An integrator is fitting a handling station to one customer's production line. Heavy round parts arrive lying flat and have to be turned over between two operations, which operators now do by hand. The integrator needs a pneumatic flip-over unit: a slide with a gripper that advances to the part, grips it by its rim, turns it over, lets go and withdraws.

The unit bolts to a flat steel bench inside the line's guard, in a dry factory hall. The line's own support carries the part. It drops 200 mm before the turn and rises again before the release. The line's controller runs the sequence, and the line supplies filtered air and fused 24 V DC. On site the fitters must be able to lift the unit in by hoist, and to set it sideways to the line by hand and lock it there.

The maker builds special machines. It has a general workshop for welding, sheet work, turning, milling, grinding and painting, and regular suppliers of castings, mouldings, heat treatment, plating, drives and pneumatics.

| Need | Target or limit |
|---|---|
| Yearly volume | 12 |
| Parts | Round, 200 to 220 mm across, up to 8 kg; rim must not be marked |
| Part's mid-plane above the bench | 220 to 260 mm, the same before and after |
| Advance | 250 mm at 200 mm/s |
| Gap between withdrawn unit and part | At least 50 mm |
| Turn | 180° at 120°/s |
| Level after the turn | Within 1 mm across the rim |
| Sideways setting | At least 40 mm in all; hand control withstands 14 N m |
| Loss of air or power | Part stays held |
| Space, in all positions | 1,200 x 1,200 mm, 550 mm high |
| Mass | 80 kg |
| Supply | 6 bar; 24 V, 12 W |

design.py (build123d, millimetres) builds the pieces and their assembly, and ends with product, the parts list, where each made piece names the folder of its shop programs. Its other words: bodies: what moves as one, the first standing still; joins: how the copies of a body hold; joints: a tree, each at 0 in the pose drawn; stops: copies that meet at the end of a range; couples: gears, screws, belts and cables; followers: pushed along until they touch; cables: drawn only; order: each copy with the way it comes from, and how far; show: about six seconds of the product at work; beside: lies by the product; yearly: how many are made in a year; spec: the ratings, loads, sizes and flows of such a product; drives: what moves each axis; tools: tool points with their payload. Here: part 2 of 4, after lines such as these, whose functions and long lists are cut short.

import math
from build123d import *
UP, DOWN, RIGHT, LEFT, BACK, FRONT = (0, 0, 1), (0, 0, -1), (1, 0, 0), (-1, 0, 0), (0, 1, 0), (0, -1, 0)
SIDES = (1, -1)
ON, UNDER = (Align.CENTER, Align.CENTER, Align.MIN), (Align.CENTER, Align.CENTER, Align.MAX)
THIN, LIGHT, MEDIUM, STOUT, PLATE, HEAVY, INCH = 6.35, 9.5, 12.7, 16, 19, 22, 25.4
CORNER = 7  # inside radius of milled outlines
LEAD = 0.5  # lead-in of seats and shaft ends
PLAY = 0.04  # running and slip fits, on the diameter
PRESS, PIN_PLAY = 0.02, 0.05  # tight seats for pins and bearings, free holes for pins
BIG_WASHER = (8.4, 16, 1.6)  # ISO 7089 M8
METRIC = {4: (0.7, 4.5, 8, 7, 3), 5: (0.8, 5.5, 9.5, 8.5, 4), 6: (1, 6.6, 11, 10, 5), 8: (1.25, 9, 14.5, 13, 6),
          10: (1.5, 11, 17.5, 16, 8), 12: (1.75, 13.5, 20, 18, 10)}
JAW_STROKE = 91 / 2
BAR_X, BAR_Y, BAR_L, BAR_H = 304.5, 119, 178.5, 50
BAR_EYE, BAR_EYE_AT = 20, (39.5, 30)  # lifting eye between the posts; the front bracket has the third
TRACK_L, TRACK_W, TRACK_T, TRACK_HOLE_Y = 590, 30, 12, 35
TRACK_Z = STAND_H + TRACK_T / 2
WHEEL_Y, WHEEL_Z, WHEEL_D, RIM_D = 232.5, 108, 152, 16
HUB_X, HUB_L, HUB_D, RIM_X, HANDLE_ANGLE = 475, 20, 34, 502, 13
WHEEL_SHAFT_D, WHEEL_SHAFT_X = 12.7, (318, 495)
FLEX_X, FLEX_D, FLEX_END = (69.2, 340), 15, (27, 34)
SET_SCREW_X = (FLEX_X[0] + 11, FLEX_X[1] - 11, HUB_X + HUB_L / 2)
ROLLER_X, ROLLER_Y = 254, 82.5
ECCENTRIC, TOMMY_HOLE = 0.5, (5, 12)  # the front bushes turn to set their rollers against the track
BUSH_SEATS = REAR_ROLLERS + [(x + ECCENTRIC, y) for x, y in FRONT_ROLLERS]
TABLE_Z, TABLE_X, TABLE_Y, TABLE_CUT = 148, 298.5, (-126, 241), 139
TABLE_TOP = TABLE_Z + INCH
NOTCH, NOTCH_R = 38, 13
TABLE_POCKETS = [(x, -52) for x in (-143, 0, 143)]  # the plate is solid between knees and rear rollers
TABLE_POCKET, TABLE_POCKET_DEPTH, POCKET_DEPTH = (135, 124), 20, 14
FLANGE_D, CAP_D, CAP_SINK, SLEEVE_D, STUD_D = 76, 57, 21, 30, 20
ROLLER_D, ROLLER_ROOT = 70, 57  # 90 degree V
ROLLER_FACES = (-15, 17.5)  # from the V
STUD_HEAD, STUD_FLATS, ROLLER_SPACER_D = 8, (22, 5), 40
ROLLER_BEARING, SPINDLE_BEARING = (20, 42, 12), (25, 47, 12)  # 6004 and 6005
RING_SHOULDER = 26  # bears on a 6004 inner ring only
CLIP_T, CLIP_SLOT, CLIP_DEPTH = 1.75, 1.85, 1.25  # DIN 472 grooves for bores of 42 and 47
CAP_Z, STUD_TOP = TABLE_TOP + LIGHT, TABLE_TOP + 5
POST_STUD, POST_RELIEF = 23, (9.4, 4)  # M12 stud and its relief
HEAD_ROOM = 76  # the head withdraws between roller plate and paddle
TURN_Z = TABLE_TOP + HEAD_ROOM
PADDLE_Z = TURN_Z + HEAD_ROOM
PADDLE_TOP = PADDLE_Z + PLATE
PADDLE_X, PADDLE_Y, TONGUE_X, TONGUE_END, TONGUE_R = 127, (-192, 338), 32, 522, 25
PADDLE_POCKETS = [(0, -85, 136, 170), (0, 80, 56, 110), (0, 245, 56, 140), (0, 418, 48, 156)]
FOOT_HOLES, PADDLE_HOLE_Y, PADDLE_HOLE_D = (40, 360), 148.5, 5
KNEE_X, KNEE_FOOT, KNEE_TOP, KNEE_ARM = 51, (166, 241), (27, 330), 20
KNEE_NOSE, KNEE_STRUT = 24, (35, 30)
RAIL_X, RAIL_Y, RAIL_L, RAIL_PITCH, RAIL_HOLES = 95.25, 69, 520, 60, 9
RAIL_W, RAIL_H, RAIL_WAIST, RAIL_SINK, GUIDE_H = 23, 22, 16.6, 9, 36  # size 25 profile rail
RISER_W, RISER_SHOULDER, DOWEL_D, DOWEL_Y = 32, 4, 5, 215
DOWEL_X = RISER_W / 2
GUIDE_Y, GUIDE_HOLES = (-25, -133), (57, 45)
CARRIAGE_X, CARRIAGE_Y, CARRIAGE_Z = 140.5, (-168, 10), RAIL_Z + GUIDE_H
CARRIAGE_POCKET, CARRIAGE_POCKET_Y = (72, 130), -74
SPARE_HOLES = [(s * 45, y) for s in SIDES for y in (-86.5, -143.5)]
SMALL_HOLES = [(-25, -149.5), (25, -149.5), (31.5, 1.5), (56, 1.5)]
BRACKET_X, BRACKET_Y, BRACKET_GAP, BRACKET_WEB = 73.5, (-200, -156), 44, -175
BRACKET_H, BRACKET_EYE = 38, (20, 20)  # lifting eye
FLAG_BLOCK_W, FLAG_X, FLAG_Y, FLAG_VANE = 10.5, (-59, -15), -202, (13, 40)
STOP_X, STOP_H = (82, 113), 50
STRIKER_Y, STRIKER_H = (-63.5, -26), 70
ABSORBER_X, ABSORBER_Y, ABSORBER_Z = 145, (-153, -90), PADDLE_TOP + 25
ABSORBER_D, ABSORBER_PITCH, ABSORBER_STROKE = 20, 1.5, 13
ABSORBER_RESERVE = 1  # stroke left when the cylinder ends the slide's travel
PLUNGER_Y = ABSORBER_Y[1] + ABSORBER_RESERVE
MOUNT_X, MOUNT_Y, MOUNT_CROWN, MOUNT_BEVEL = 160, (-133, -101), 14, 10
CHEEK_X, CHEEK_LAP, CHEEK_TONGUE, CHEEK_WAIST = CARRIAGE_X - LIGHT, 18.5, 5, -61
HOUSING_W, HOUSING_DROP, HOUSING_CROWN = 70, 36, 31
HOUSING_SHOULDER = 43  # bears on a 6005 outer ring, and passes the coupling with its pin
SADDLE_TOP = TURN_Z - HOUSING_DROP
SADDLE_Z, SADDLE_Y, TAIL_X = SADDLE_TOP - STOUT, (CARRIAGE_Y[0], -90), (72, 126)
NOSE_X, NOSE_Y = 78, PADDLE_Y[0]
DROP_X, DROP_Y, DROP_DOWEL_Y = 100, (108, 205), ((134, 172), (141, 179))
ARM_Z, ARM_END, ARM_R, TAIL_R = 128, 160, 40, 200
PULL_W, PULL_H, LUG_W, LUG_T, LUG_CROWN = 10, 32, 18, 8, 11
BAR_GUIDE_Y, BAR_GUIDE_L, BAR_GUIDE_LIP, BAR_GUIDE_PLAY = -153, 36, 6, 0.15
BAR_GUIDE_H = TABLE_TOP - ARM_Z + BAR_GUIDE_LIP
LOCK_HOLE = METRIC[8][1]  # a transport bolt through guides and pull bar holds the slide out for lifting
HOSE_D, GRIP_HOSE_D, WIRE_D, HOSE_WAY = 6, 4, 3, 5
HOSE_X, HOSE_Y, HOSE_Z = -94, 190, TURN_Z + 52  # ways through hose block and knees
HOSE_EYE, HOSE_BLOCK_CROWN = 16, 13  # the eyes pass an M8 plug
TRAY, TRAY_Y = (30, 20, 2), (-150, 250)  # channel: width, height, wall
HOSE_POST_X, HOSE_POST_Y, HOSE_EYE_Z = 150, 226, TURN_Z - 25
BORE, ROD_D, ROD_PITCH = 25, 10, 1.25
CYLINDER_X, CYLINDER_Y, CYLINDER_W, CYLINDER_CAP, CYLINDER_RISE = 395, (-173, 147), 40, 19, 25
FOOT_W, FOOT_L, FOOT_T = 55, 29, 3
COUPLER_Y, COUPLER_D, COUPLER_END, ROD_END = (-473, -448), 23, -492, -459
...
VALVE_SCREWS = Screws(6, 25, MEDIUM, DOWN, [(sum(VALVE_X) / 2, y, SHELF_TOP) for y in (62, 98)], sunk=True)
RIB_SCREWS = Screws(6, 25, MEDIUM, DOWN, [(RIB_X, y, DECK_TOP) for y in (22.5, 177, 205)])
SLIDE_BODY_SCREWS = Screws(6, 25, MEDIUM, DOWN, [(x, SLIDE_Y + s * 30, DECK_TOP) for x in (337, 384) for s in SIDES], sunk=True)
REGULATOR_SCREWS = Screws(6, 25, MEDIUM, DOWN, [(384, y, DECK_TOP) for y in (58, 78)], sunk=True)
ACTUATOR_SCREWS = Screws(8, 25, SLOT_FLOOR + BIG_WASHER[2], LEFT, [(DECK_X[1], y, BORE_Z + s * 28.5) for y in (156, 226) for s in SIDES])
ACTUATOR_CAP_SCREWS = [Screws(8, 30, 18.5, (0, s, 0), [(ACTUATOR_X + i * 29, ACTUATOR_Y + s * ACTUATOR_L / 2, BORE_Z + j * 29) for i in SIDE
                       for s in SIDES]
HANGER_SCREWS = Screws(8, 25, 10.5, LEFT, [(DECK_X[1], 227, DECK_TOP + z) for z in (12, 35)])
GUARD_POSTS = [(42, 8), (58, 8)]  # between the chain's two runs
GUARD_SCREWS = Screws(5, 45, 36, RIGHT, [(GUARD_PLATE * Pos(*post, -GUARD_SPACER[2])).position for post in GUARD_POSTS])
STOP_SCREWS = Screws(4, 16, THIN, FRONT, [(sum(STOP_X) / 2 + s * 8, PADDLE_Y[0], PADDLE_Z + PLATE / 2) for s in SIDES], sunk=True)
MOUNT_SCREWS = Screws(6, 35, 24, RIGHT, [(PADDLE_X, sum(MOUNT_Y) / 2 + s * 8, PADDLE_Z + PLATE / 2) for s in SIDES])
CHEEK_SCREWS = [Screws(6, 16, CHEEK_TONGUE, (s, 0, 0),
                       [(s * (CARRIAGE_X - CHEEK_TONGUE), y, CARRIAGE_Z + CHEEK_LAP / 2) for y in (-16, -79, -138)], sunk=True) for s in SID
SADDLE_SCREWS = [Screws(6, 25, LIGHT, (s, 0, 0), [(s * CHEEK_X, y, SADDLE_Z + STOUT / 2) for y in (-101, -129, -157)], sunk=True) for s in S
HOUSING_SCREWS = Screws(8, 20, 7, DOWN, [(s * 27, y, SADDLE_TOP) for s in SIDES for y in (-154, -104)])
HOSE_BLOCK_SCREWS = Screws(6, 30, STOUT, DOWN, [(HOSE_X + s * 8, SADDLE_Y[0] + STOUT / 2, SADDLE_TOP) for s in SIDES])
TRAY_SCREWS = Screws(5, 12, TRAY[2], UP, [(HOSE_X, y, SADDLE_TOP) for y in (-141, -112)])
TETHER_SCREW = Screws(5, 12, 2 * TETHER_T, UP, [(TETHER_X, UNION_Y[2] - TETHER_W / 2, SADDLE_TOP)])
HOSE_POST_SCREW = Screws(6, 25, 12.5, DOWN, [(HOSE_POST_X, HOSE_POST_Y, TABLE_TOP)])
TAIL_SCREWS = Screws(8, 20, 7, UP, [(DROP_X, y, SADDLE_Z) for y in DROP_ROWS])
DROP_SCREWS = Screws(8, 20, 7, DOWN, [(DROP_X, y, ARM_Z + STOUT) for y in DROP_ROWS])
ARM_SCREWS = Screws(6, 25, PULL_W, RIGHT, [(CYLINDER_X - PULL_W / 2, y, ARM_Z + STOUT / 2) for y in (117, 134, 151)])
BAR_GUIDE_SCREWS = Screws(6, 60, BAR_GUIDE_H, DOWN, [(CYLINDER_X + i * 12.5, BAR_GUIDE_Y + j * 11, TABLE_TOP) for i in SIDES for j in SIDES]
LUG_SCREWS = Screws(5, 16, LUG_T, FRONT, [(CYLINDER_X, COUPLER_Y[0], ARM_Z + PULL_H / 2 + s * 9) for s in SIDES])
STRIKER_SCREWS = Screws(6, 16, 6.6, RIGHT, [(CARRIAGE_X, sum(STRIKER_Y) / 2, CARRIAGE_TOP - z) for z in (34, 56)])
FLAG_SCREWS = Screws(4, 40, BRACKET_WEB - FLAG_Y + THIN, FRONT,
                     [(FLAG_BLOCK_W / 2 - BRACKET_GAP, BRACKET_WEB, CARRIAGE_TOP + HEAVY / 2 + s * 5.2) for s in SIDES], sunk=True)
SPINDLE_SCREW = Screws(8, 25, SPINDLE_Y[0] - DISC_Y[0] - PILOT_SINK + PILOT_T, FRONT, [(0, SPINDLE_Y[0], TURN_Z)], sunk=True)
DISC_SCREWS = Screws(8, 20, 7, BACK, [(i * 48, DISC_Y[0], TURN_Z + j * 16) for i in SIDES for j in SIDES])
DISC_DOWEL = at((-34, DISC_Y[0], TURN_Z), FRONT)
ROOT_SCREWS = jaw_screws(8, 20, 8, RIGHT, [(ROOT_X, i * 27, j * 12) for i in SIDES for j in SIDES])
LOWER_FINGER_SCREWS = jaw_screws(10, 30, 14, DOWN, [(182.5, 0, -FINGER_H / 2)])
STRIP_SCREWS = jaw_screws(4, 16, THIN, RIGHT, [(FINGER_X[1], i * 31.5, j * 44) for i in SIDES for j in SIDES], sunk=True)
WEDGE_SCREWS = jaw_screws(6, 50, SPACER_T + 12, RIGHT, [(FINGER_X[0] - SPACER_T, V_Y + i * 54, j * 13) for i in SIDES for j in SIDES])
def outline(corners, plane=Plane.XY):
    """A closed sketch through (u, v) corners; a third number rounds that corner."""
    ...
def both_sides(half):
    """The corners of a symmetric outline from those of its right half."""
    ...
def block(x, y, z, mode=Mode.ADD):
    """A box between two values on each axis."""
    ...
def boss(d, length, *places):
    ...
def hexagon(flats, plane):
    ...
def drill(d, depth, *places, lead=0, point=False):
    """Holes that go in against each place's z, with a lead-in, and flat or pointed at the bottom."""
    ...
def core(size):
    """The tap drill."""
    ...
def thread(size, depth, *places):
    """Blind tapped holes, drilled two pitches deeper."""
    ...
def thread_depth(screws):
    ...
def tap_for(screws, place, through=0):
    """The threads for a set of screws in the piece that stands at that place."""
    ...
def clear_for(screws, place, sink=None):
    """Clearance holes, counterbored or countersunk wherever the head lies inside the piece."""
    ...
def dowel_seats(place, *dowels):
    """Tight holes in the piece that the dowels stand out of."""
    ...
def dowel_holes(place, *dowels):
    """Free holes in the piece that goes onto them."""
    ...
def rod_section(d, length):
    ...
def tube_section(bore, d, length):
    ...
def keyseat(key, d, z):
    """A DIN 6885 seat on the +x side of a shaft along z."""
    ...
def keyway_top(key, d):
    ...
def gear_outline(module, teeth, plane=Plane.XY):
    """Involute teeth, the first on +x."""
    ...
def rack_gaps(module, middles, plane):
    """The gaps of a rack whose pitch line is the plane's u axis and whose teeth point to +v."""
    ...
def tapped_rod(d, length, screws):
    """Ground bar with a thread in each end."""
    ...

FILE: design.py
# Roller table

def make_roller_plate():
    front, back = TABLE_Y
    with BuildPart() as plate:
        extrude(outline(both_sides([(TABLE_X, front), (TABLE_X, -NOTCH / 2), (TABLE_X - NOTCH, -NOTCH / 2, NOTCH_R), (TABLE_X - NOTCH, NOTCH / 2, NOTCH_R),
                                    (TABLE_X, NOTCH / 2), (TABLE_X, back - TABLE_CUT), (TABLE_X - TABLE_CUT, back)])), INCH)
        with BuildSketch():  # the drop block's slot
            with Locations((DROP_X, back)):
                RectangleRounded(PLATE + 8, 2 * (back - DROP_Y[0] + CORNER), CORNER)
        extrude(amount=INCH, mode=Mode.SUBTRACT)
        with BuildSketch():
            with Locations(*TABLE_POCKETS):
                RectangleRounded(*TABLE_POCKET, NOTCH_R)
        extrude(amount=TABLE_POCKET_DEPTH, mode=Mode.SUBTRACT)
        drill(SLEEVE_D, INCH, *[(x, y, INCH) for x, y in BUSH_SEATS], lead=LEAD)
        for screws in (NUT_SCREWS, KNEE_SCREWS, SHELF_SCREWS, HOSE_POST_SCREW):
            clear_for(screws, TABLE, sink=INCH)
    return plate.part


def make_roller():
    r, root, seat, half = ROLLER_D / 2, ROLLER_ROOT / 2, (ROLLER_BEARING[1] - PRESS) / 2, ROLLER_BEARING[2]
    (low, high), groove = ROLLER_FACES, ROLLER_BEARING[1] / 2 + CLIP_DEPTH
    with BuildPart() as roller:
        revolve(outline([(seat - 3, low), (r - 1, low), (r, low + 1), (r, root - r), (root + 1, -1), (root, -1), (root, 1), (root + 1, 1),
                         (r, r - root), (r, high - 1), (r - 1, high), (seat + LEAD, high), (seat, high - LEAD), (seat, half + CLIP_SLOT),
                         (groove, half + CLIP_SLOT), (groove, half), (seat, half), (seat, -half), (seat - 3, -half)], Plane.XZ), Axis.Z)
        Torus(root, 1, mode=Mode.SUBTRACT)  # grinding relief
    return roller.part


def make_roller_stud():
    r, head, length = STUD_D / 2, RING_SHOULDER / 2, STUD_TOP - TRACK_Z + ROLLER_BEARING[2]
    seat, slip = 2 * ROLLER_BEARING[2] - LEAD, r - PLAY / 2
    with BuildPart() as stud:
        revolve(outline([(0, -STUD_HEAD), (head, -STUD_HEAD), (head, 0), (r, 0), (r, seat), (slip, seat + LEAD), (slip, length - LEAD), (slip - LEAD, length),
                         (0, length)], Plane.XZ), Axis.Z)
        thread(12, thread_depth(ROLLER_SCREWS), Pos(Z=length))
        for s in SIDES:
            block((s * STUD_FLATS[0] / 2, s * head), (-head, head), (-STUD_HEAD, STUD_FLATS[1] - STUD_HEAD), Mode.SUBTRACT)
    return stud.part


def make_roller_spacer():
    r, nose, wide, length = STUD_D / 2, RING_SHOULDER / 2, ROLLER_SPACER_D / 2, TABLE_Z - TRACK_Z - ROLLER_BEARING[2]
    with BuildPart() as spacer:
        revolve(outline([(r, LEAD), (r + LEAD, 0), (nose, 0), (nose, wide - nose), (wide, 2 * (wide - nose)), (wide, length), (r, length)], Plane.XZ), Axis.Z)
    return spacer.part


def roller_bush(offset):
    sleeve, flange, low = (SLEEVE_D - PLAY) / 2, FLANGE_D / 2, 1 - INCH
    with BuildPart() as bush:
        revolve(outline([(0, low), (sleeve - LEAD, low), (sleeve, low + LEAD), (sleeve, 0), (flange, 0), (flange, LIGHT - LEAD), (flange - LEAD, LIGHT),
                         (0, LIGHT)], Plane.XZ), Axis.Z)
        drill(STUD_D, LIGHT - low, at((-offset, 0, low), DOWN), lead=LEAD)
    return bush.part


def make_roller_bush():
    return roller_bush(0)


def make_eccentric_bush():
    with BuildPart() as bush:
        add(roller_bush(ECCENTRIC))
        drill(*TOMMY_HOLE, at((0, -FLANGE_D / 2, (LIGHT - LEAD) / 2), FRONT), point=True)
    return bush.part


def make_roller_cap():
    with BuildPart() as cap:
        revolve(outline(tube_section(METRIC[12][1], CAP_D, PLATE), Plane.XZ), Axis.Z)
        drill(CAP_SINK, PLATE - CAP_GRIP, Pos(Z=PLATE))
    return cap.part


def make_roller_post():
    r, stud, neck, length = SLEEVE_D / 2, ROLLER_SCREWS.size / 2, POST_RELIEF[0] / 2, DECK_Z - CAP_Z
    with BuildPart() as post:
        revolve(outline([(0, -POST_STUD), (neck, -POST_STUD), (stud, stud - neck - POST_STUD), (stud, -POST_RELIEF[1]), (neck, -POST_RELIEF[1]),
                         (neck, 0), (r, 0), (r, length - LEAD), (r - LEAD, length), (0, length)], Plane.XZ), Axis.Z)
        thread(12, thread_depth(TALL_CAP_SCREW), Pos(Z=length))
        drill(8.5, SLEEVE_D, at((r, 0, length / 3), RIGHT))  # for a tommy bar
    return post.part


def make_cap_spacer():
    with BuildPart() as spacer:
        revolve(outline(tube_section(METRIC[12][1], CAP_SPACER_D, CAP_SPACER_L), Plane.XZ), Axis.Z)
    return spacer.part


def make_post():
    return tapped_rod(POST_D, POST_L, POST_SCREWS)


def make_cylinder_shelf():
    left, right = CYLINDER_X - CYLINDER_W / 2, CYLINDER_X + CYLINDER_W / 2
    flare, (front, back) = (FOOT_W - CYLINDER_W) / 2, CYLINDER_Y
    near, far, edge, bay = DECK_Y[0] + 4, back + FOOT_L + 6, DECK_X[0] + 2, FLANGE_D / 2 + 4
    with BuildPart() as shelf:
        extrude(outline([(left - flare, front - FOOT_L), (right + flare, front - FOOT_L), (right + flare, front - flare), (right, front, CORNER),
                         (right, back - flare, CORNER), (right + flare, back), (right + flare, far), (edge, far), (edge, ROLLER_Y + bay),
                         (ROLLER_X + bay, ROLLER_Y + bay, SHELF_BAY_R), (ROLLER_X + bay, SHELF_BAY_Y, CORNER), SHELF_TOE, (SHELF_TOE[0], near), (left, near, CORNER),
                         (left, front, CORNER), (left - flare, front - flare)]), MEDIUM)
        tap_for(SHELF_SCREWS, SHELF, through=MEDIUM)
        clear_for(POST_SCREWS, SHELF)
        tap_for(FOOT_SCREWS, SHELF, through=MEDIUM)
        tap_for(BAR_GUIDE_SCREWS, SHELF, through=MEDIUM)
        clear_for(VALVE_SCREWS, SHELF)
    return shelf.part


def make_right_plate():
    with BuildPart() as plate:
        block(DECK_X, DECK_Y, (0, MEDIUM))
        drill(DECK_EYE, MEDIUM, *[(x, y, MEDIUM) for x, y in DECK_EYES])
        drill(METRIC[8][1], MEDIUM, *[(x, y, MEDIUM) for x in DECK_COLUMNS for y in DECK_OPEN_ROWS], *[(*way, MEDIUM) for way in (OUTLET, SWITCH_LEAD, DUMP_LEAD)])
        wide, high, neck, lip = T_SLOT
        for width, top, depth in ((neck, MEDIUM, lip), (wide, MEDIUM - lip, high)):  # the clamp's T slot, under its rod
            with BuildSketch(Plane.XY.offset(top)):
                SlotCenterPoint((sum(T_SLOT_X) / 2, WING_Y), (T_SLOT_X[1], WING_Y), width)
            extrude(amount=-depth, mode=Mode.SUBTRACT)
        drill(T_SLOT_MOUTH, lip + high, (T_SLOT_X[0], WING_Y, MEDIUM))
        for screws in (DECK_SCREWS, TALL_CAP_SCREW, RIB_SCREWS, SLIDE_BODY_SCREWS, REGULATOR_SCREWS):
            clear_for(screws, DECK)
    return plate.part


def make_rib():
    front, back = DECK_Y
    top, horn = RIB_TOP - DECK_TOP, BAR_Y + PLATE / 2
    arch, bridge = REGULATOR_Z - DECK_TOP + REGULATOR_D / 2 + 4, SLIDE_H + 3  # over the regulator and the slide body
    leg, step, heel = REGULATOR_Y[0] - 2, REGULATOR_Y[1] + 3, SLIDE_Y + SLIDE_W / 2 + 3
    with BuildPart() as rib:
        extrude(outline([(front, 0), (leg, 0), (leg, arch, CORNER), (step, arch, CORNER), (step, bridge), (heel, bridge, CORNER), (heel, 0), (back, 0),
                         (back, top), (horn + RIB_HORN, top + BAR_H), (horn, top + BAR_H), (horn, top), (horn - RIB_HORN, top),
                         (front, arch + RIB_BROW)], Plane.YZ), PLATE / 2, both=True)
        with BuildSketch(Plane.YZ):  # corner relief for the side bar
            with Locations((horn - 3, top + 3)):
                Circle(CORNER)
        extrude(amount=PLATE, both=True, mode=Mode.SUBTRACT)
        for width, depth in ((METRIC[8][1], PLATE), (BIG_WASHER[1] + 1, PLATE - SLOT_FLOOR)):  # the actuator's slots
            with BuildSketch(Plane.YZ.offset(-PLATE / 2)):
                with Locations(*[(mouth.position.Y, mouth.position.Z - DECK_TOP + sum(TAKE_UP) / 2) for mouth in ACTUATOR_SCREWS.mouths]):
                    SlotCenterToCenter(TAKE_UP[1] - TAKE_UP[0], width, rotation=90)
            extrude(amount=depth, mode=Mode.SUBTRACT)
        clear_for(HANGER_SCREWS, RIB)
        tap_for(RIB_SCREWS, RIB)
        tap_for(RIGHT_BAR_SCREWS, RIB)
    return rib.part


def make_shaft_hanger():
    half, top, toe = HANGER_W / 2, HANGER_TOP - TURN_Z, HANGER_TOE - WHEEL_Y
    pad, length = DECK_X[1] - HANGER_X[0], HANGER_X[1] - HANGER_X[0]
    with BuildPart() as hanger:
        extrude(outline([(-half, -half, CORNER), (half, -half, CORNER), (half, top - HANGER_FLANGE, CORNER + 2), (toe, top - HANGER_FLANGE), (toe, top),
                         (-half, top)], Plane.YZ.offset(pad)), length - pad)
        block((pad, 0), (-half, half), (-half, DECK_TOP + 1 - TURN_Z), Mode.SUBTRACT)  # it bears on the rib alone
        drill(CROSS_BUSH[1], length, at((0, 0, 0), LEFT), at((length, 0, 0), RIGHT), lead=LEAD)
        drill(JACK_THREAD[0], HANGER_FLANGE, HANGER.inverse() * Pos(*JACK, HANGER_TOP))
        tap_for(HANGER_SCREWS, HANGER)
        tap_for(GUARD_SCREWS, HANGER)
    return hanger.part


def guard_outline(radius):
    reach = CHAIN_CENTRES + TAKE_UP[1]
    with BuildSketch() as sketch:
        SlotCenterPoint((reach / 2, 0), (reach, 0), 2 * radius)
    return sketch.sketch


def make_chain_guard():
    depth = GUARD_X[1] - GUARD_X[0]
    with BuildPart() as guard:
        extrude(guard_outline(GUARD_R), depth)
        extrude(guard_outline(GUARD_R - GUARD_WALL), depth - GUARD_WALL, mode=Mode.SUBTRACT)
        with BuildSketch():
            SlotCenterPoint((Vector(GUARD_POSTS[0]) + GUARD_POSTS[1]) / 2, GUARD_POSTS[1], GUARD_BOSS)
        extrude(amount=depth)
        drill(GUARD_HOLE, GUARD_WALL, (CHAIN_CENTRES + sum(TAKE_UP) / 2, 0, depth))
        clear_for(GUARD_SCREWS, GUARD)
    return guard.part


def make_guard_plate():  # shuts the guard's back below the actuator
    with BuildPart() as plate:
        extrude(guard_outline(GUARD_R), GUARD_WALL)
        split(bisect_by=Plane(GUARD_PLATE.inverse() * Pos(Z=ACTUATOR_FOOT - 1)), keep=Keep.BOTTOM)
        drill(GUARD_HOLE, GUARD_WALL, (0, 0, GUARD_WALL))
        clear_for(GUARD_SCREWS, GUARD_PLATE)
    return plate.part


def make_hose_post():
    with BuildPart() as post:
        block((-STOUT / 2, STOUT / 2), (-INCH / 2, INCH / 2), (TABLE_TOP - HOSE_EYE_Z, HOSE_BLOCK_CROWN))
        drill(HOSE_EYE, STOUT, *[at((s * STOUT / 2, 0, 0), (s, 0, 0)) for s in SIDES], lead=2 * LEAD)
        tap_for(HOSE_POST_SCREW, HOSE_POST)
    return post.part


def make_knee():
    (toe, heel), (nose, tail), top = KNEE_FOOT, KNEE_TOP, PADDLE_Z - TABLE_TOP
    throat, back = SADDLE_TOP - TABLE_TOP + 6, WHEEL_Y + GEARBOX_W / 2 + 2
    with BuildPart() as knee:
        extrude(outline([(toe, 0), (heel, 0), (back, HEAD_ROOM / 2), (back, top - KNEE_ARM, 2 * CORNER), (tail, top - KNEE_ARM), (tail, top), (nose, top),
                         (nose, top - KNEE_NOSE), (toe, throat, 2 * CORNER)], Plane.YZ), PLATE / 2, both=True)
        extrude(outline([(nose + KNEE_STRUT[0], top - KNEE_ARM, CORNER), (toe, throat + KNEE_STRUT[1], CORNER), (toe, top - KNEE_ARM, CORNER)], Plane.YZ),
                PLATE, both=True, mode=Mode.SUBTRACT)
        with BuildSketch(Plane.YZ):  # the gearbox comes out to the back
            SlotCenterPoint((back, HEAD_ROOM), (WHEEL_Y, HEAD_ROOM), GEARBOX_SLOT)
        extrude(amount=PLATE, both=True, mode=Mode.SUBTRACT)
        drill(HOSE_EYE, PLATE, *[at((s * PLATE / 2, HOSE_Y, HOSE_Z - TABLE_TOP), (s, 0, 0)) for s in SIDES], lead=2 * LEAD)
        clear_for(GEARBOX_SCREWS, KNEES[0])
        clear_for(KNEE_ARM_SCREWS, KNEES[0])
        tap_for(KNEE_SCREWS, KNEES[0])
        tap_for(PADDLE_SCREWS, KNEES[0])
    return knee.part


def make_paddle():
    front, back = PADDLE_Y
    with BuildPart() as paddle:
        extrude(outline(both_sides([(PADDLE_X, front, 2), (PADDLE_X, back), (TONGUE_X, back, TONGUE_R), (TONGUE_X, TONGUE_END)])), PLATE)
        with BuildSketch():
            for x, y, width, length in PADDLE_POCKETS:
                with Locations((x, y)):
                    RectangleRounded(width, length, NOTCH_R)
        extrude(amount=POCKET_DEPTH, mode=Mode.SUBTRACT)
        drill(PADDLE_HOLE_D, PLATE, *[(s * FOOT_HOLES[0] / 2, PADDLE_HOLE_Y + y, PLATE) for s in SIDES for y in (0, FOOT_HOLES[1])])  # second seat for the cylinder
        dowel_seats(PADDLE, *DOWELS)
        clear_for(PADDLE_SCREWS, PADDLE)
        for screws in (RAIL_SCREWS, KNEE_ARM_SCREWS, STOP_SCREWS, MOUNT_SCREWS):
            tap_for(screws, PADDLE)
    return paddle.part


def make_rail_riser():
    half, top = RAIL_W / 2, LIGHT + RISER_SHOULDER
    with BuildPart() as riser:
        extrude(outline([(-half, 0), (RISER_W - half, 0), (RISER_W - half, top), (half, top), (half, LIGHT), (-half, LIGHT)], Plane.XZ), RAIL_L / 2, both=True)
        drill(DOWEL_D + PIN_PLAY, top, *[(DOWEL_X, s * DOWEL_Y, top) for s in SIDES])
        clear_for(RAIL_SCREWS, RISERS[0])
    return riser.part


def make_end_stop():
    with BuildPart() as stop:
        block((0, STOP_X[1] - STOP_X[0]), (-THIN, 0), (0, STOP_H))
        clear_for(STOP_SCREWS, STOP)
    return stop.part


def make_absorber_mount():
    foot, outer, floor, step = PADDLE_X - ABSORBER_X, MOUNT_X - ABSORBER_X, PADDLE_Z - ABSORBER_Z, PADDLE_TOP - ABSORBER_Z
    inner, length, bevel = CHEEK_X - ABSORBER_X, MOUNT_Y[1] - MOUNT_Y[0], MOUNT_BEVEL
    with BuildPart() as mount:
        extrude(outline([(foot, floor), (outer, floor), (outer, MOUNT_CROWN - bevel), (outer - bevel, MOUNT_CROWN), (inner, MOUNT_CROWN),
                         (inner, step + bevel, 2 * CORNER), (foot, step)], Plane.XZ), length)
        drill(ABSORBER_D, length, at((0, 0, 0), BACK))  # M20 x 1.5
        clear_for(MOUNT_SCREWS, MOUNT)
    return mount.part

# Carriage

def make_carriage():
    front, back = CARRIAGE_Y
    ear = BRACKET_Y[0] + 1  # two ears carry the front bracket
    with BuildPart() as carriage:
        extrude(outline(both_sides([(BRACKET_GAP + 1, front, CORNER), (BRACKET_GAP + 1, ear), (BRACKET_X - 3, ear), (BRACKET_X - 3, front, CORNER),
                                    (CARRIAGE_X, front), (CARRIAGE_X, back)])), HEAVY)
        for s, screws in zip(SIDES, CHEEK_SCREWS):  # rebates for the cheeks
            block((s * (CARRIAGE_X - CHEEK_TONGUE), s * CARRIAGE_X), CARRIAGE_Y, (0, CHEEK_LAP + LEAD), Mode.SUBTRACT)
            tap_for(screws, CARRIAGE)
        with BuildSketch():
            with Locations((0, CARRIAGE_POCKET_Y)):
                RectangleRounded(*CARRIAGE_POCKET, NOTCH_R)
        extrude(amount=POCKET_DEPTH, mode=Mode.SUBTRACT)
        drill(METRIC[8][1], HEAVY, *[(x, y, HEAVY) for x, y in SPARE_HOLES])
        drill(METRIC[5][1], HEAVY, *[(x, y, HEAVY) for x, y in SMALL_HOLES])
        clear_for(CARRIAGE_SCREWS, CARRIAGE)
        tap_for(BRACKET_SCREWS, CARRIAGE, through=HEAVY)
    return carriage.part


def make_right_cheek():
    front, back = CARRIAGE_Y
    floor, throat = SADDLE_Z - CARRIAGE_Z, PADDLE_Z - CARRIAGE_Z - 3  # the throat passes the absorber's mount
    with BuildPart() as cheek:
        extrude(outline([(front, floor), (SADDLE_Y[1], floor), (back, throat), (back, CHEEK_LAP), (front, CHEEK_LAP), (front, -4), (CHEEK_WAIST, -4, CORNER),
                         (CHEEK_WAIST, throat, CORNER), (front, floor + 2 * STOUT)], Plane.YZ), LIGHT)
        block((0, LIGHT - CHEEK_TONGUE), CARRIAGE_Y, (0, CHEEK_LAP), Mode.SUBTRACT)
        clear_for(CHEEK_SCREWS[0], CHEEKS[0])
        clear_for(SADDLE_SCREWS[0], CHEEKS[0])
        tap_for(STRIKER_SCREWS, CHEEKS[0], through=LIGHT)
    return cheek.part


def make_left_cheek():
    with BuildPart() as cheek:
        add(make_right_cheek())
        mirror(about=Plane.YZ, mode=Mode.REPLACE)
    return cheek.part


def make_saddle():
    front, back = SADDLE_Y
    nose = both_sides([(-NOSE_X, front, CORNER), (-NOSE_X, NOSE_Y, CORNER)])
    with BuildPart() as saddle:
        extrude(outline([(-CHEEK_X, front), *nose, (CHEEK_X, front), (CHEEK_X, back), (TAIL_X[1], CARRIAGE_Y[1], TAIL_R), (TAIL_X[1], DROP_Y[1]),
                         (TAIL_X[0], DROP_Y[1]), (TAIL_X[0], back, CORNER), (-CHEEK_X, back)]), STOUT)
        drill(DAMPER_D, STOUT, *[(s * DAMPER_X, DAMPER_Y, STOUT) for s in SIDES])  # M14 x 1.5
        dowel_holes(SADDLE, *DROP_DOWELS[:2])
        for screws in (HOUSING_SCREWS, HOSE_BLOCK_SCREWS, TAIL_SCREWS):
            clear_for(screws, SADDLE)
        for screws in (*SADDLE_SCREWS, TRAY_SCREWS, TETHER_SCREW):
            tap_for(screws, SADDLE)
    return saddle.part


def make_spindle_housing():
    half, length, seat = HOUSING_W / 2, SADDLE_Y[1] - SADDLE_Y[0], SPINDLE_BEARING[1]
    with BuildPart() as housing:
        block((-half, half), (0, length), (-HOUSING_DROP, HOUSING_CROWN))
        drill(seat, BEARING_Y[1] + SPINDLE_BEARING[2] - SADDLE_Y[0], at((0, 0, 0), FRONT), lead=LEAD)
        drill(HOUSING_SHOULDER, length, at((0, 0, 0), FRONT))
        drill(seat + 2 * CLIP_DEPTH, CLIP_SLOT, at((0, BEARING_Y[0] - SADDLE_Y[0], 0), BACK))
        tap_for(HOUSING_SCREWS, HOUSING)
    return housing.part


def make_bearing_spacer():
    _, seat, width = SPINDLE_BEARING
    with BuildPart() as spacer:
        revolve(outline(tube_section(seat - 7, seat - 0.2, BEARING_Y[1] - BEARING_Y[0] - width), Plane.XZ), Axis.Z)
    return spacer.part


def make_hose_block():
    with BuildPart() as guide:
        block((-TRAY[0] / 2, TRAY[0] / 2), (0, STOUT), (-HOUSING_DROP, HOSE_BLOCK_CROWN))
        drill(HOSE_EYE, STOUT, at((0, 0, 0), FRONT), at((0, STOUT, 0), BACK), lead=2 * LEAD)
        tap_for(HOSE_BLOCK_SCREWS, HOSE_BLOCK)
    return guide.part


def make_hose_tray():  # the hoses' loop rolls in it
    wide, high, wall = TRAY
    with BuildPart() as tray:
        extrude(outline(both_sides([(wide / 2, 0), (wide / 2, high), (wide / 2 - wall, high), (wide / 2 - wall, wall)])), TRAY_Y[1] - TRAY_Y[0])
        clear_for(TRAY_SCREWS, HOSE_TRAY)
    return tray.part


def make_drop_block():
    with BuildPart() as drop:
        block((-PLATE / 2, PLATE / 2), (0, DROP_Y[1] - DROP_Y[0]), (0, SADDLE_Z - ARM_Z - STOUT))
        tap_for(TAIL_SCREWS, DROP)
        tap_for(DROP_SCREWS, DROP)
        dowel_seats(DROP, *DROP_DOWELS)
    return drop.part


def make_cross_arm():
    end = CYLINDER_X - PULL_W / 2
    with BuildPart() as arm:
        extrude(outline([(DROP_X - STOUT, DROP_Y[0]), (end, DROP_Y[0]), (end, ARM_END), (DECK_X[0], ARM_END, ARM_R), (DROP_X + STOUT, DROP_Y[1]),
                         (DROP_X - STOUT, DROP_Y[1])]), STOUT)
        clear_for(DROP_SCREWS, ARM)
        tap_for(ARM_SCREWS, ARM)
        dowel_holes(ARM, *DROP_DOWELS[2:])
    return arm.part


def make_pull_bar():
    with BuildPart() as bar:
        block((-PULL_W / 2, PULL_W / 2), (0, ARM_END - COUPLER_Y[0]), (0, PULL_H))
        drill(LOCK_HOLE, PULL_W, at((PULL_W / 2, BAR_GUIDE_Y - COUPLER_Y[0], PULL_H / 2), RIGHT))
        clear_for(ARM_SCREWS, PULL_BAR)
        tap_for(LUG_SCREWS, PULL_BAR)
    return bar.part


def make_bar_guide():  # two of them carry the pull bar under the cylinder's nose, so that it can't bend the rod
    wide, half, play = CYLINDER_W / 2, BAR_GUIDE_L / 2, BAR_GUIDE_PLAY
    with BuildPart() as guide:
        block((0, wide), (-half, half), (-BAR_GUIDE_LIP, BAR_GUIDE_H - BAR_GUIDE_LIP))
        block((0, PULL_W / 2 + 2 * play), (-half, half), (-play, PULL_H + play), Mode.SUBTRACT)
        drill(LOCK_HOLE, wide, at((wide, 0, PULL_H / 2), RIGHT))
        clear_for(BAR_GUIDE_SCREWS, BAR_GUIDES[0])
    return guide.part


def make_rod_lug():
    eye = CYLINDER_Z - ARM_Z
    with BuildPart() as lug:
        extrude(outline(both_sides([(LUG_W / 2, 0), (LUG_W / 2, eye + LUG_CROWN, CORNER)]), Plane.XZ), LUG_T)
        drill(ROD_D + 0.5, LUG_T, at((0, 0, eye), BACK))
        clear_for(LUG_SCREWS, PULL_BAR)
    return lug.part


def make_striker():
    with BuildPart() as striker:
        extrude(outline([(0, -STRIKER_H), (MEDIUM, -STRIKER_H), (MEDIUM, THIN), (-THIN, THIN), (-THIN, 0), (0, 0)], Plane.XZ), STRIKER_Y[1] - STRIKER_Y[0])
        clear_for(STRIKER_SCREWS, STRIKER)
    return striker.part


def make_front_bracket():
    front, back = BRACKET_Y
    with BuildPart() as bracket:
        extrude(outline(both_sides([(BRACKET_GAP, BRACKET_WEB), (BRACKET_GAP, front), (BRACKET_X, front), (BRACKET_X, back)])), BRACKET_H)
        drill(BAR_EYE, back - BRACKET_WEB, *[at((BRACKET_EYE[0], y, BRACKET_EYE[1]), way) for y, way in ((BRACKET_WEB, FRONT), (back, BACK))])
        clear_for(BRACKET_SCREWS, BRACKET, sink=BRACKET_H)
        tap_for(FLAG_SCREWS, BRACKET)
    return bracket.part


def make_flag_block():
    with BuildPart() as spacer:
        block((0, FLAG_BLOCK_W), (0, BRACKET_WEB - FLAG_Y), (0, HEAVY))
        clear_for(FLAG_SCREWS, FLAG_BLOCK)
    return spacer.part


def make_flag():
    length, (wide, high) = FLAG_X[1] - FLAG_X[0], FLAG_VANE  # the vane breaks the line's light barrier
    with BuildPart() as flag:
        extrude(outline([(0, 0), (length, 0), (length, HEAVY + 2), (wide, HEAVY + 2, CORNER), (wide, high), (0, high)], Plane.XZ), THIN)
        clear_for(FLAG_SCREWS, FLAG)
    return flag.part


# Turning head

def make_cross_shaft():
    start, end = CROSS_SHAFT_X
    with BuildPart() as shaft:
        revolve(outline(rod_section(CROSS_SHAFT_D - PLAY, end - start), Plane.XZ), Axis.Z)
        for x in CROSS_KEYS:
            keyseat(SMALL_KEY, CROSS_SHAFT_D, x - start)
    return shaft.part


def make_spindle():
    r, slip, collar, groove, tail = (SPINDLE_D + PRESS / 2) / 2, (SPINDLE_D - PLAY) / 2, SPINDLE_COLLAR / 2, SHAFT_CLIP[0] / 2, (COUPLING[0] - PLAY) / 2
    hub, shoulder, clip, step, end = (
        y - SPINDLE_Y[0] for y in (LEVER_Y[1], BEARING_Y[0], BEARING_Y[1] + SPINDLE_BEARING[2], COUPLING_Y - LEAD, SPINDLE_Y[1]))
    with BuildPart() as spindle:
        revolve(outline([(0, 0), (slip - LEAD, 0), (slip, LEAD), (slip, hub), (collar, hub), (collar, shoulder), (r, shoulder), (r, clip), (groove, clip),
                         (groove, clip + SHAFT_CLIP[1]), (slip, clip + SHAFT_CLIP[1]), (slip, step), (tail, step), (tail, end - LEAD), (tail - LEAD, end),
                         (0, end)], Plane.XZ), Axis.Z)
        thread(8, thread_depth(SPINDLE_SCREW), at((0, 0, 0), DOWN))
        drill(COUPLING_PIN[0] - PRESS, SPINDLE_D, at((r, 0, COUPLING_PINS[0][0] - SPINDLE_Y[0]), RIGHT))
        for y in SPINDLE_KEYS:
            keyseat(BIG_KEY, SPINDLE_D, y - SPINDLE_Y[0])
    return spindle.part


def make_coupling():  # slides on two crossed pins: it turns the spindle, takes up offset and draws the splined shaft along
    shaft, outside, length = COUPLING
    with BuildPart() as coupling:
        revolve(outline(tube_section(shaft + 2 * COUPLING_OFFSET, outside, length), Plane.XZ), Axis.Z)
        for (y, _), way in zip(COUPLING_PINS, (RIGHT, BACK)):
            drill(COUPLING_PIN[0] + PIN_PLAY, outside, at(Vector(way) * outside / 2 + Vector(0, 0, y - COUPLING_Y), way))
    return coupling.part


def make_stop_lever(keyed=True):  # lies on the right stop with the jaws level, and on the left one after the flip
    face, length = (y - DISC_HUB_END for y in LEVER_Y)
    with BuildPart() as lever:
        with BuildSketch(Plane.XY.offset(face)) as arm:
            Circle(LEVER_HUB / 2 + 1)
            Rectangle(LEVER_W, LEVER_REACH, align=(Align.CENTER, Align.MIN))
            fillet(arm.vertices().group_by(Axis.Y)[-2], CORNER + 2)
        extrude(amount=length - face)
        boss(LEVER_HUB, length, Pos())
        drill(SPINDLE_D, length, at((0, 0, 0), DOWN), Pos(Z=length), lead=LEAD)
        if keyed:
            block((0, keyway_top(BIG_KEY, SPINDLE_D)), (-BIG_KEY[0] / 2, BIG_KEY[0] / 2), (0, length), Mode.SUBTRACT)
    return lever.part


def make_disc():
    r, bore, hub, pilot = DISC_D / 2, SPINDLE_D / 2, (DISC_HUB_D - PLAY) / 2, PILOT_D / 2
    thick, length = DISC_Y[1] - DISC_Y[0], DISC_HUB_END - DISC_Y[0]
    with BuildPart() as disc:
        revolve(outline([(pilot + LEAD, 0), (r - LEAD, 0), (r, LEAD), (r, thick - LEAD), (r - LEAD, thick), (hub, thick), (hub, length), (bore + LEAD, length),
                         (bore, length - LEAD), (bore, PILOT_SINK), (pilot, PILOT_SINK), (pilot, LEAD)], Plane.XZ), Axis.Z)
        block((0, keyway_top(BIG_KEY, SPINDLE_D)), (-BIG_KEY[0] / 2, BIG_KEY[0] / 2), (0, length), Mode.SUBTRACT)
        drill(HOSE_WAY, thick, *[(GRIP_H / 2 + PORT_RISE, x, thick) for x, _ in GRIP_PORTS], lead=LEAD)  # for hoses that turn with it
        dowel_seats(DISC, DISC_DOWEL)
        clear_for(DISC_SCREWS, DISC)
    return disc.part


PILOT = DISC * Pos(Z=PILOT_SINK - PILOT_T)


def make_pilot_washer():  # holds the disc and centres the gripper
    with BuildPart() as washer:
        revolve(outline(rod_section(PILOT_D - PLAY, PILOT_T), Plane.XZ), Axis.Z)
        clear_for(SPINDLE_SCREW, PILOT)
    return washer.part


def make_manifold():
    rear, (seat, seat_z), size = MANIFOLD_W / 2, NEEDLE_SEAT, NEEDLE_THREAD[0]
    with BuildPart() as manifold:
        block(MANIFOLD_X, (-rear, rear), (0, PLATE))
        for (x, y), way, overrun in zip(GRIP_PORTS, (seat, AIRWAY), (-1, AIRWAY)):
            drill(PORT_GROOVE, PORT_SEAT, at((x, y, 0), DOWN))
            drill(way, PORT_RISE, at((x, y, 0), DOWN))
            drill(core(5), rear - y + overrun, at((x, rear, PORT_RISE), BACK), point=True)
            drill(5, 6, at((x, rear, PORT_RISE), BACK))
        drill(NEEDLE_HEAD[0], PLATE - NEEDLE_FLOOR, (*THROTTLE, PLATE), lead=LEAD)  # the throttle meters the air that leaves as the jaws close
        drill(size, PLATE - PORT_RISE, (*THROTTLE, PLATE))
        drill(core(size), PLATE - seat_z, (*THROTTLE, PLATE))
        drill(WINDOW_D, PLATE, (*MANIFOLD_HOLE, PLATE))
        clear_for(MANIFOLD_SCREWS, MANIFOLD)
    return manifold.part


def make_root_block():
    place, half, groove = GRIPPER * ROOT, GRIP_W / 2, FINGER_H / 2 + 0.05
    with BuildPart() as root:
        block((0, FINGER_X[1] - ROOT_X), (-half, half), (-GRIP_H / 2, GRIP_H / 2))
        block([x - ROOT_X for x in FINGER_X], (-half, half), (-groove, groove), Mode.SUBTRACT)  # the finger's groove
        drill(GUIDE_D + 2, SOCKET - 2, *[at((0, s * GUIDE_SPREAD, s * GUIDE_RISE), LEFT) for s in SIDES])  # room for the other jaw's rods
        dowel_seats(Pos(), *ROOT_DOWELS)
        for screws in (ROOT_SCREWS, UPPER_FINGER_SCREWS, LOWER_FINGER_SCREWS):
            clear_for(screws[0], place)
        tap_for(STRIP_SCREWS[0], place)
    return root.part


def make_root_strip():
    half = GRIP_W / 2
    with BuildPart() as strip:
        extrude(outline([(0, -half), (THIN, -half), (THIN, half + THIN), (THIN - STRIP_LIP, half + THIN), (THIN - STRIP_LIP, half), (0, half)]),
                GRIP_H / 2, both=True)
        clear_for(STRIP_SCREWS[0], GRIPPER * STRIP)
    return strip.part


def make_finger():
    with BuildPart() as finger:
        block((0, PLATE), (FINGER_END, GRIP_W / 2), (-FINGER_H / 2, FINGER_H / 2))
        chamfer(finger.edges().filter_by(Axis.Y).group_by(Axis.X)[-1], FINGER_EDGE)
        tap_for(UPPER_FINGER_SCREWS[0], GRIPPER * FINGER, through=FINGER_H)
        clear_for(WEDGE_SCREWS[0], GRIPPER * FINGER)
    return finger.part


def make_jaw_spacer():
    with BuildPart() as spacer:
        block((0, SPACER_T), (0, WEDGE_L), (-FINGER_H / 2, FINGER_H / 2))
        clear_for(WEDGE_SCREWS[0], GRIPPER * PADS[0])
    return spacer.part


def make_wedge():
    heel = WEDGE_T - (WEDGE_L - WEDGE_LAND) / math.tan(math.radians(V_ANGLE / 2))
    with BuildPart() as wedge:
        extrude(outline([(0, 0), (0, WEDGE_L), (-WEDGE_T, WEDGE_L), (-WEDGE_T, WEDGE_L - WEDGE_LAND), (-heel, 0)]), FINGER_H / 2, both=True)
        tap_for(WEDGE_SCREWS[0], GRIPPER * PADS[0])
    return wedge.part


# Bought units

def socket_for(screws, place):
    """A bought unit's own mounting threads."""
    drill(screws.size, thread_depth(screws), *[place.inverse() * mouth for mouth in screws.mouths])


def rail_outline(play):
    w, n, h = RAIL_W / 2 + play, RAIL_WAIST / 2 + play, RAIL_H + play
    return outline(both_sides([(w, -play), (w, 10), (n, 12.8), (n, 15), (w, 17.6), (w, h - 1.5), (w - 1.5, h)]), Plane.XZ)


def make_rail():
    with BuildPart() as rail:
        extrude(rail_outline(0), RAIL_L / 2, both=True)
        with Locations((0, 0, RAIL_H)):
            with GridLocations(1, RAIL_PITCH, 1, RAIL_HOLES):
                CounterBoreHole(3.5, 5.5, RAIL_SINK)
    return rail.part


def make_ball_block():
    with BuildPart() as guide:
        block((-35, 35), (-29, 29), (GUIDE_H - 14, GUIDE_H))  # flange
        block((-23.5, 23.5), (-29, 29), (5.5, GUIDE_H))
        block((-23, 23), (-43, 43), (5.5, GUIDE_H - 1.5))  # end caps and seals
        for s in SIDES:
            block((-6, 6), (s * 35, s * 43), (GUIDE_H - 4, GUIDE_H), Mode.SUBTRACT)
            boss(4, 2, (0, s * 39, GUIDE_H - 4))  # grease port
        extrude(rail_outline(0.05), 50, both=True, mode=Mode.SUBTRACT)
        with Locations((0, 0, GUIDE_H)):
            with GridLocations(*GUIDE_HOLES, 2, 2):
                Hole(CARRIAGE_SCREWS.size / 2)
    return guide.part


def make_track():
    apex, half = ROLLER_Y - ROLLER_ROOT / 2, TRACK_T / 2
    with BuildPart() as track:
        extrude(outline([(apex - TRACK_W, -half), (apex - half, -half), (apex - 1, -1), (apex - 1, 1), (apex - half, half), (apex - TRACK_W, half)], Plane.YZ),
                TRACK_L / 2, both=True)
        clear_for(TRACK_SCREWS, Pos(Z=TRACK_Z))
    return track.part


def make_handwheel():
    rim, dish = (WHEEL_D - RIM_D) / 2, RIM_X - HUB_X
    with BuildPart() as handle:
        with BuildSketch(Plane.XZ):
            with BuildLine():
                Polyline((3, 50), (0, 50), (0, 0), (3.5, 0), (3.5, 14), (4.5, 14), (4.5, 17), (3, 17), (3, 23))
                ThreePointArc((3, 23), (6.5, 36.5), (3, 50))
            make_face()
        revolve(axis=Axis.Z)
    with BuildPart() as wheel:
        revolve(outline(rod_section(HUB_D, HUB_L), Plane.XZ), Axis.Z)
        spoke = Vector(rim - 11, 0, dish - HUB_L / 2)
        boss(10, spoke.length, *[Rot(Z=60 + 120 * k) * at((11, 0, HUB_L / 2), spoke) for k in range(3)])
        with BuildSketch(Plane.XZ):
            with Locations((rim, dish)):
                RectangleRounded(RIM_D, RIM_D, RIM_D / 2 - LEAD)
        revolve(axis=Axis.Z)
        with Locations(Rot(Z=HANDLE_ANGLE) * Pos(rim, 0, dish)):
            add(handle.part)
        drill(WHEEL_SHAFT_D, HUB_L, Pos(Z=HUB_L))
        drill(6, HUB_D / 2, at((HUB_D / 2, 0, HUB_L / 2), RIGHT))
    return wheel.part


def make_flexible_shaft():
    length, (d, end) = FLEX_X[1] - FLEX_X[0], FLEX_END
    with BuildPart() as shaft:
        boss(FLEX_D, length, Pos())
        boss(d, end, Pos(), Pos(Z=length - end))
        drill(WHEEL_SHAFT_D, 23, at((0, 0, 0), DOWN), Pos(Z=length), lead=LEAD)
        drill(6, d / 2, *[at((d / 2, 0, x - FLEX_X[0]), RIGHT) for x in SET_SCREW_X[:2]])
    return shaft.part


def make_cylinder_body():
    half = CYLINDER_W / 2
    with BuildPart() as body:
        for s in SIDES:
            block((-half, half), (s * BARREL_END, s * CYLINDER_END), (-half, half))
        chamfer(body.edges().filter_by(Axis.Y), 2)
        boss(BORE + 4, 2 * BARREL_END, at((0, BARREL_END, 0), FRONT))
        boss(5, 2 * BARREL_END, *[at((i * 15, BARREL_END, j * 15), FRONT) for i in SIDES for j in SIDES])  # tie rods
        block((SWITCH[0] - half, -BORE / 2), (-BARREL_END, BARREL_END), (-4, 4))  # switch rail
        boss(22, 19, at((0, -CYLINDER_END, 0), FRONT))  # rod gland
        drill(BORE, 2 * BARREL_END, at((0, BARREL_END, 0), BACK))
        drill(ROD_D + 0.1, 40, at((0, -BARREL_END, 0), BACK))
        drill(*ROD_SEAL_GROOVE, at((0, -CYLINDER_END, 0), FRONT))
        for s in SIDES:
            drill(14, 13, at((0, s * BARREL_END, 0), (0, -s, 0)))
            drill(G_EIGHTH[0], 8, (0, s * (CYLINDER_END - CYLINDER_CAP / 2), half))
            drill(4, half, (0, s * (CYLINDER_END - CYLINDER_CAP / 2), half))
    return body.part


def make_cylinder_foot():
    with BuildPart() as foot:
        block((-FOOT_W / 2, FOOT_W / 2), (0, FOOT_L), (-CYLINDER_RISE, FOOT_T - CYLINDER_RISE))
        block((-FOOT_W / 2, FOOT_W / 2), (0, FOOT_T), (-CYLINDER_RISE, -4))
        boss(8, 4, *[at((s * 15, FOOT_T, -15), BACK) for s in SIDES])  # tie rod nuts
        drill(23, FOOT_T, at((0, 0, 0), FRONT))
        clear_for(FOOT_SCREWS, CYLINDER * Pos(Y=CYLINDER_END))
    return foot.part


def make_cylinder_rod():
    r, piston, middle = ROD_D / 2, BORE / 2 - 0.1, -CYLINDER_PISTON / 2
    with BuildPart() as rod:
        revolve(outline([(0, -CYLINDER_PISTON), (piston, -CYLINDER_PISTON), (piston, middle - 2), (10, middle - 2), (10, middle + 2), (piston, middle + 2),
                         (piston, -10), (11, -10), (11, -4), (piston, -4), (piston, 0), (r, 0), (r, ROD_L - 1), (r - 1, ROD_L), (0, ROD_L)], Plane.XZ), Axis.Z)
        for s in SIDES:  # spanner flats
            block((s * 4, s * r), (-r, r), (ROD_L - 32, ROD_L - 24), Mode.SUBTRACT)
    return rod.part


def make_wear_strip():
    with BuildPart() as strip:
        boss(BORE - PLAY, 6, Pos())
        Hole(11)
    return strip.part


def make_rod_coupler():
    length = COUPLER_Y[1] - COUPLER_Y[0]
    with BuildPart() as coupler:
        revolve(outline(rod_section(COUPLER_D, length - 2), Plane.XZ), Axis.Z)
        extrude(hexagon(14, Plane.XY), length)
        boss(ROD_D, COUPLER_Y[1] - COUPLER_END, Pos())
        drill(ROD_D, 14, at((0, 0, 0), DOWN))
    return coupler.part


def make_absorber_body():
    length = ABSORBER_Y[1] - ABSORBER_Y[0]
    with BuildPart() as body:
        boss(ABSORBER_D, length - 7, Pos())
        boss(ABSORBER_D - 5, length, Pos())
        drill(6.1, 30, at((0, 0, 0), DOWN))
    return body.part


def make_absorber_plunger():
    with BuildPart() as plunger:
        revolve(outline(rod_section(19, STRIKER_Y[0] - PLUNGER_Y), Plane.XZ), Axis.Z)
        boss(6, 29, at((0, 0, 0), DOWN))
    return plunger.part


def make_turn_stop():  # its top is the stop collar, which guides the plunger against the lever's side load
    with BuildPart() as body:
        revolve(outline([(r, -z) for r, z in rod_section(DAMPER_D, DAMPER_L)], Plane.XZ), Axis.Z)
        block((-SWITCH[0] / 2, SWITCH[0] / 2), (DAMPER_D / 2 - 1, DAMPER_D), (-2 - SWITCH[1], -2), Mode.SUBTRACT)  # the switch's seat
        drill(DAMPER_CAP[0] + PLAY, DAMPER_CAP[1] + ABSORBER_RESERVE, Pos())
        drill(4.1, DAMPER_CAP[1] + 27, Pos())
        extrude(hexagon(6, Plane.XY.offset(-DAMPER_L)), 4, mode=Mode.SUBTRACT)
    return body.part


def make_turn_stop_plunger():
    with BuildPart() as plunger:
        revolve(outline([(r, -z) for r, z in rod_section(*DAMPER_CAP)], Plane.XZ), Axis.Z)
        boss(4, DAMPER_CAP[1] + 25, at((0, 0, 0), DOWN))
    return plunger.part


def make_union_rotor():
    front, middle, back = UNION_Y
    ports = [Pos(x, ROTOR_PORT_Y, UNION_REACH) for x, _ in GRIP_PORTS] + [at((UNION_REACH, ROTOR_PORT_Y, 0), RIGHT)]
    with BuildPart() as rotor:
        boss(UNION_D, middle - front, at((0, front, 0), BACK))
        boss(UNION_SLEEVE - PLAY, back - front, at((0, front, 0), BACK))
        boss(UNION_SLEEVE + 6, 4, at((0, STATOR_PORT_Y, 0), BACK))
        boss(8.4, 16, *[port * Rot(X=180) for port in ports])  # two push-in ports and an M8 socket
        drill(GRIP_HOSE_D + 0.2, 12, *ports, lead=LEAD)
        drill(DISC_HUB_D, back - front, at((0, front, 0), FRONT), lead=LEAD)
        drill(5, UNION_D / 2, at((0, ROTOR_SCREW_Y, -UNION_D / 2), DOWN))
    return rotor.part


def make_union_stator():
    _, middle, back = UNION_Y
    length, leaf, tip = back - middle - LEAD, TETHER_T - HOUSING_DROP, TETHER_X + TETHER_W / 2
    ports = [at((-UNION_REACH, STATOR_PORT_Y, z), LEFT) for z in STATOR_PORT_Z]
    with BuildPart() as stator:
        boss(UNION_D, length, at((0, back, 0), FRONT))
        block((0, tip), (back - TETHER_W, back), (leaf, leaf + TETHER_T))
        block((tip - TETHER_W, tip), (back - TETHER_W, back), (-HOUSING_DROP, leaf))
        drill(METRIC[5][1], 2 * TETHER_T, UNION.inverse() * TETHER_SCREW.mouths[0] * Rot(X=180))
        boss(8.4, 12, *[port * Rot(X=180) for port in ports])
        drill(GRIP_HOSE_D + 0.2, 12, *ports, lead=LEAD)
        drill(UNION_SLEEVE, length, at((0, back, 0), BACK))
        drill(UNION_SLEEVE + 6.2, 4 + 2 * PLAY, at((0, STATOR_PORT_Y - PLAY, 0), FRONT))
    return stator.part

def make_gripper_body():
    end, rear, top, (_, wide, thick) = GRIP_L / 2, GRIP_W / 2, GRIP_H / 2, SENSOR
    guides, port = [(i * GUIDE_SPREAD, j * GUIDE_RISE) for i in SIDES for j in SIDES], Vector(*GRIP_PORTS[0], top)
    with BuildPart() as body:
        Box(GRIP_L, GRIP_W, GRIP_H)
        chamfer(body.edges().filter_by(Axis.X), 1)
        boss(COVER_D, COVER_T, at((0, 0, -top), DOWN))  # the pinion's cover
        drill(GRIP_BORE, 2 * GLAND_X, at((GLAND_X, 0, 0), RIGHT))
        drill(GUIDE_D, GRIP_L, *[at((end, *guide), RIGHT) for guide in guides])
        drill(GUIDE_D + 1, GRIP_L - 2 * GUIDE_LAND, *[at((end - GUIDE_LAND, *guide), RIGHT) for guide in guides])  # the teeth stay between the bearings
        drill(AIRWAY + 1, 2 * GLAND_X + AIRWAY, at((GLAND_X + AIRWAY / 2, 0, GALLERY_Z), RIGHT))  # the gallery joins both rod ends
        for s in SIDES:
            way = (s, 0, 0)
            boss(BOSS_D, PISTON_BOSS, at((s * (GLAND_X - PISTON_BOSS), 0, 0), way))
            drill(GLAND_D, end - GLAND_X - GLAND_T, at((s * end, 0, 0), way), lead=LEAD)
            drill(THIN_ROD_D + 0.1, end, at((s * end, 0, 0), way))
            drill(ROD_RING[0] + 2 * RING_GROOVE[1], RING_GROOVE[0], at((s * (GLAND_X + (GLAND_T + RING_GROOVE[0]) / 2), 0, 0), way))
            drill(AIRWAY, GALLERY_Z - BOSS_D, (s * (GLAND_X - 1.7), 0, GALLERY_Z))
        drill(AIRWAY, top, at((0, 0, 0), port) * Pos(Z=port.length + 1))
        drill(AIRWAY, top - GALLERY_Z, (*GRIP_PORTS[1], top))
        with Locations((0, 0, -GUIDE_RISE)):
            Cylinder(PINION_POCKET / 2, PINION_T + 0.4, mode=Mode.SUBTRACT)
            Cylinder((PINION_JOURNAL[0] + PIN_PLAY) / 2, PINION_T + 2 * PINION_JOURNAL[1] + 1, mode=Mode.SUBTRACT)
        drill(PILOT_D, PILOT_T - PILOT_SINK + LEAD, at((0, rear, 0), BACK), lead=LEAD)
        block((0, end), (SENSOR_Y - thick / 2, SENSOR_Y + thick / 2), (-wide / 2, wide / 2), Mode.SUBTRACT)  # the sensor slides in from the end
        block((0, end), (SENSOR_Y, rear), (-wide / 4, wide / 4), Mode.SUBTRACT)
        drill(5, rear - SENSOR_Y, SENSOR_CLAMP)
        dowel_holes(GRIPPER, DISC_DOWEL)
        for screws in (DISC_SCREWS, MANIFOLD_SCREWS):
            socket_for(screws, GRIPPER)
    return body.part


def gripper_jaw(side):
    """Jaw plate, piston and two guide rods; the rod on that side has the rack."""
    module, half, rod, r, root = GRIP_GEAR[0], GRIP_W / 2, THIN_ROD_D / 2, GRIP_BORE / 2 - 0.1, PISTON_RING[0] / 2
    face, middle, back = (JAW_STROKE + PISTON_BOSS + k * PISTON_T / 2 for k in range(3))
    with BuildPart() as jaw:
        block((ROOT_X - STOUT, ROOT_X), (-half, half), (-GRIP_H / 2, GRIP_H / 2))
        boss(GUIDE_D - PLAY, GRIP_L / 2 + ROOT_X, *[at((ROOT_X, s * GUIDE_SPREAD, -s * GUIDE_RISE), LEFT) for s in SIDES])
        block(RACK_FLAT, (0, side * (PINION_R - module)), (0, -side * GRIP_H), Mode.SUBTRACT)
        extrude(rack_gaps(module, RACK_MIDDLES, Plane((0, side * PINION_R, 0), x_dir=RIGHT, z_dir=(0, 0, -side))), GRIP_H, mode=Mode.SUBTRACT)
        revolve(outline([(JAW_STROKE, 0), (JAW_STROKE, BOSS_D / 2), (face, BOSS_D / 2), (face, r), (middle - 2, r), (middle - 2, root), (middle + 2, root),
                         (middle + 2, r), (back, r), (back, rod), (ROOT_X, rod), (ROOT_X, 0)]), Axis.X)
        drill(GUIDE_D + 2, STOUT, *[at((ROOT_X, s * GUIDE_SPREAD, s * GUIDE_RISE), RIGHT) for s in SIDES])
        dowel_holes(ROOT.inverse(), *ROOT_DOWELS)
        socket_for(ROOT_SCREWS[0], GRIPPER)
    return jaw.part


def make_gripper_right_jaw():
    return gripper_jaw(1)


def make_gripper_left_jaw():
    return gripper_jaw(-1)


def make_pinion():  # with a journal at each end
    with BuildPart() as pinion:
        extrude(gear_outline(*GRIP_GEAR), PINION_T / 2, both=True)
        Cylinder(PINION_JOURNAL[0] / 2, PINION_T + 2 * PINION_JOURNAL[1])
    return pinion.part


def make_actuator_body():
    half, end, top = ACTUATOR_W / 2, ACTUATOR_L / 2, RACK_RISE + ACTUATOR_W / 2
    with BuildPart() as body:
        block((-half, half), (-end, end), (-ACTUATOR_DROP, top))
        extrude(outline(both_sides([(2.5, top - 6), (2.5, top - 2.5), (5, top)]), Plane.XZ), end, both=True, mode=Mode.SUBTRACT)  # switch grooves
        block((half - SWITCH[0], half), (-end, end), (RACK_RISE - SWITCH[2] / 2, RACK_RISE + SWITCH[2] / 2), Mode.SUBTRACT)
        drill(ACTUATOR_BORE, ACTUATOR_L, at((0, end, RACK_RISE), BACK))
        drill(ACTUATOR_BEARING[1], half - ACTUATOR_BEARING_X[0] + 1, at((half, 0, 0), RIGHT))
        drill(44, 28, at((14, 0, 0), RIGHT))  # the pinion's room
        for s, (x, y) in zip((-1, 1), ACTUATOR_PORTS):  # galleries from the ports to the ends of the bore
            x, y, level = x - ACTUATOR_X, y - ACTUATOR_Y, 14 - ACTUATOR_DROP
            drill(G_EIGHTH[0], 17, at((x, y, -ACTUATOR_DROP), DOWN))
            drill(4, abs(s * end - y), at((x, s * end, level), (0, s, 0)))
            block((x - 3, 3), (s * (end - 3), s * end), (level - 3, level + 3), Mode.SUBTRACT)
            block((-3, 3), (s * (end - 3), s * end), (level, RACK_RISE), Mode.SUBTRACT)
        for screws in (ACTUATOR_SCREWS, *ACTUATOR_CAP_SCREWS):
            socket_for(screws, ACTUATOR)
    return body.part


def make_actuator_front_cap():
    wide, thick = ACTUATOR_CAP
    with BuildPart() as cap:
        Box(wide, wide, thick, align=ON)
        drill(11, 2.5, at((wide / 2, 0, thick / 2), RIGHT), lead=2)  # plugged port
        extrude(hexagon(6, Plane((wide / 2, 0, thick / 2), z_dir=RIGHT)), -6, mode=Mode.SUBTRACT)
        clear_for(ACTUATOR_CAP_SCREWS[0], ACTUATOR_CAPS[0])
    return cap.part
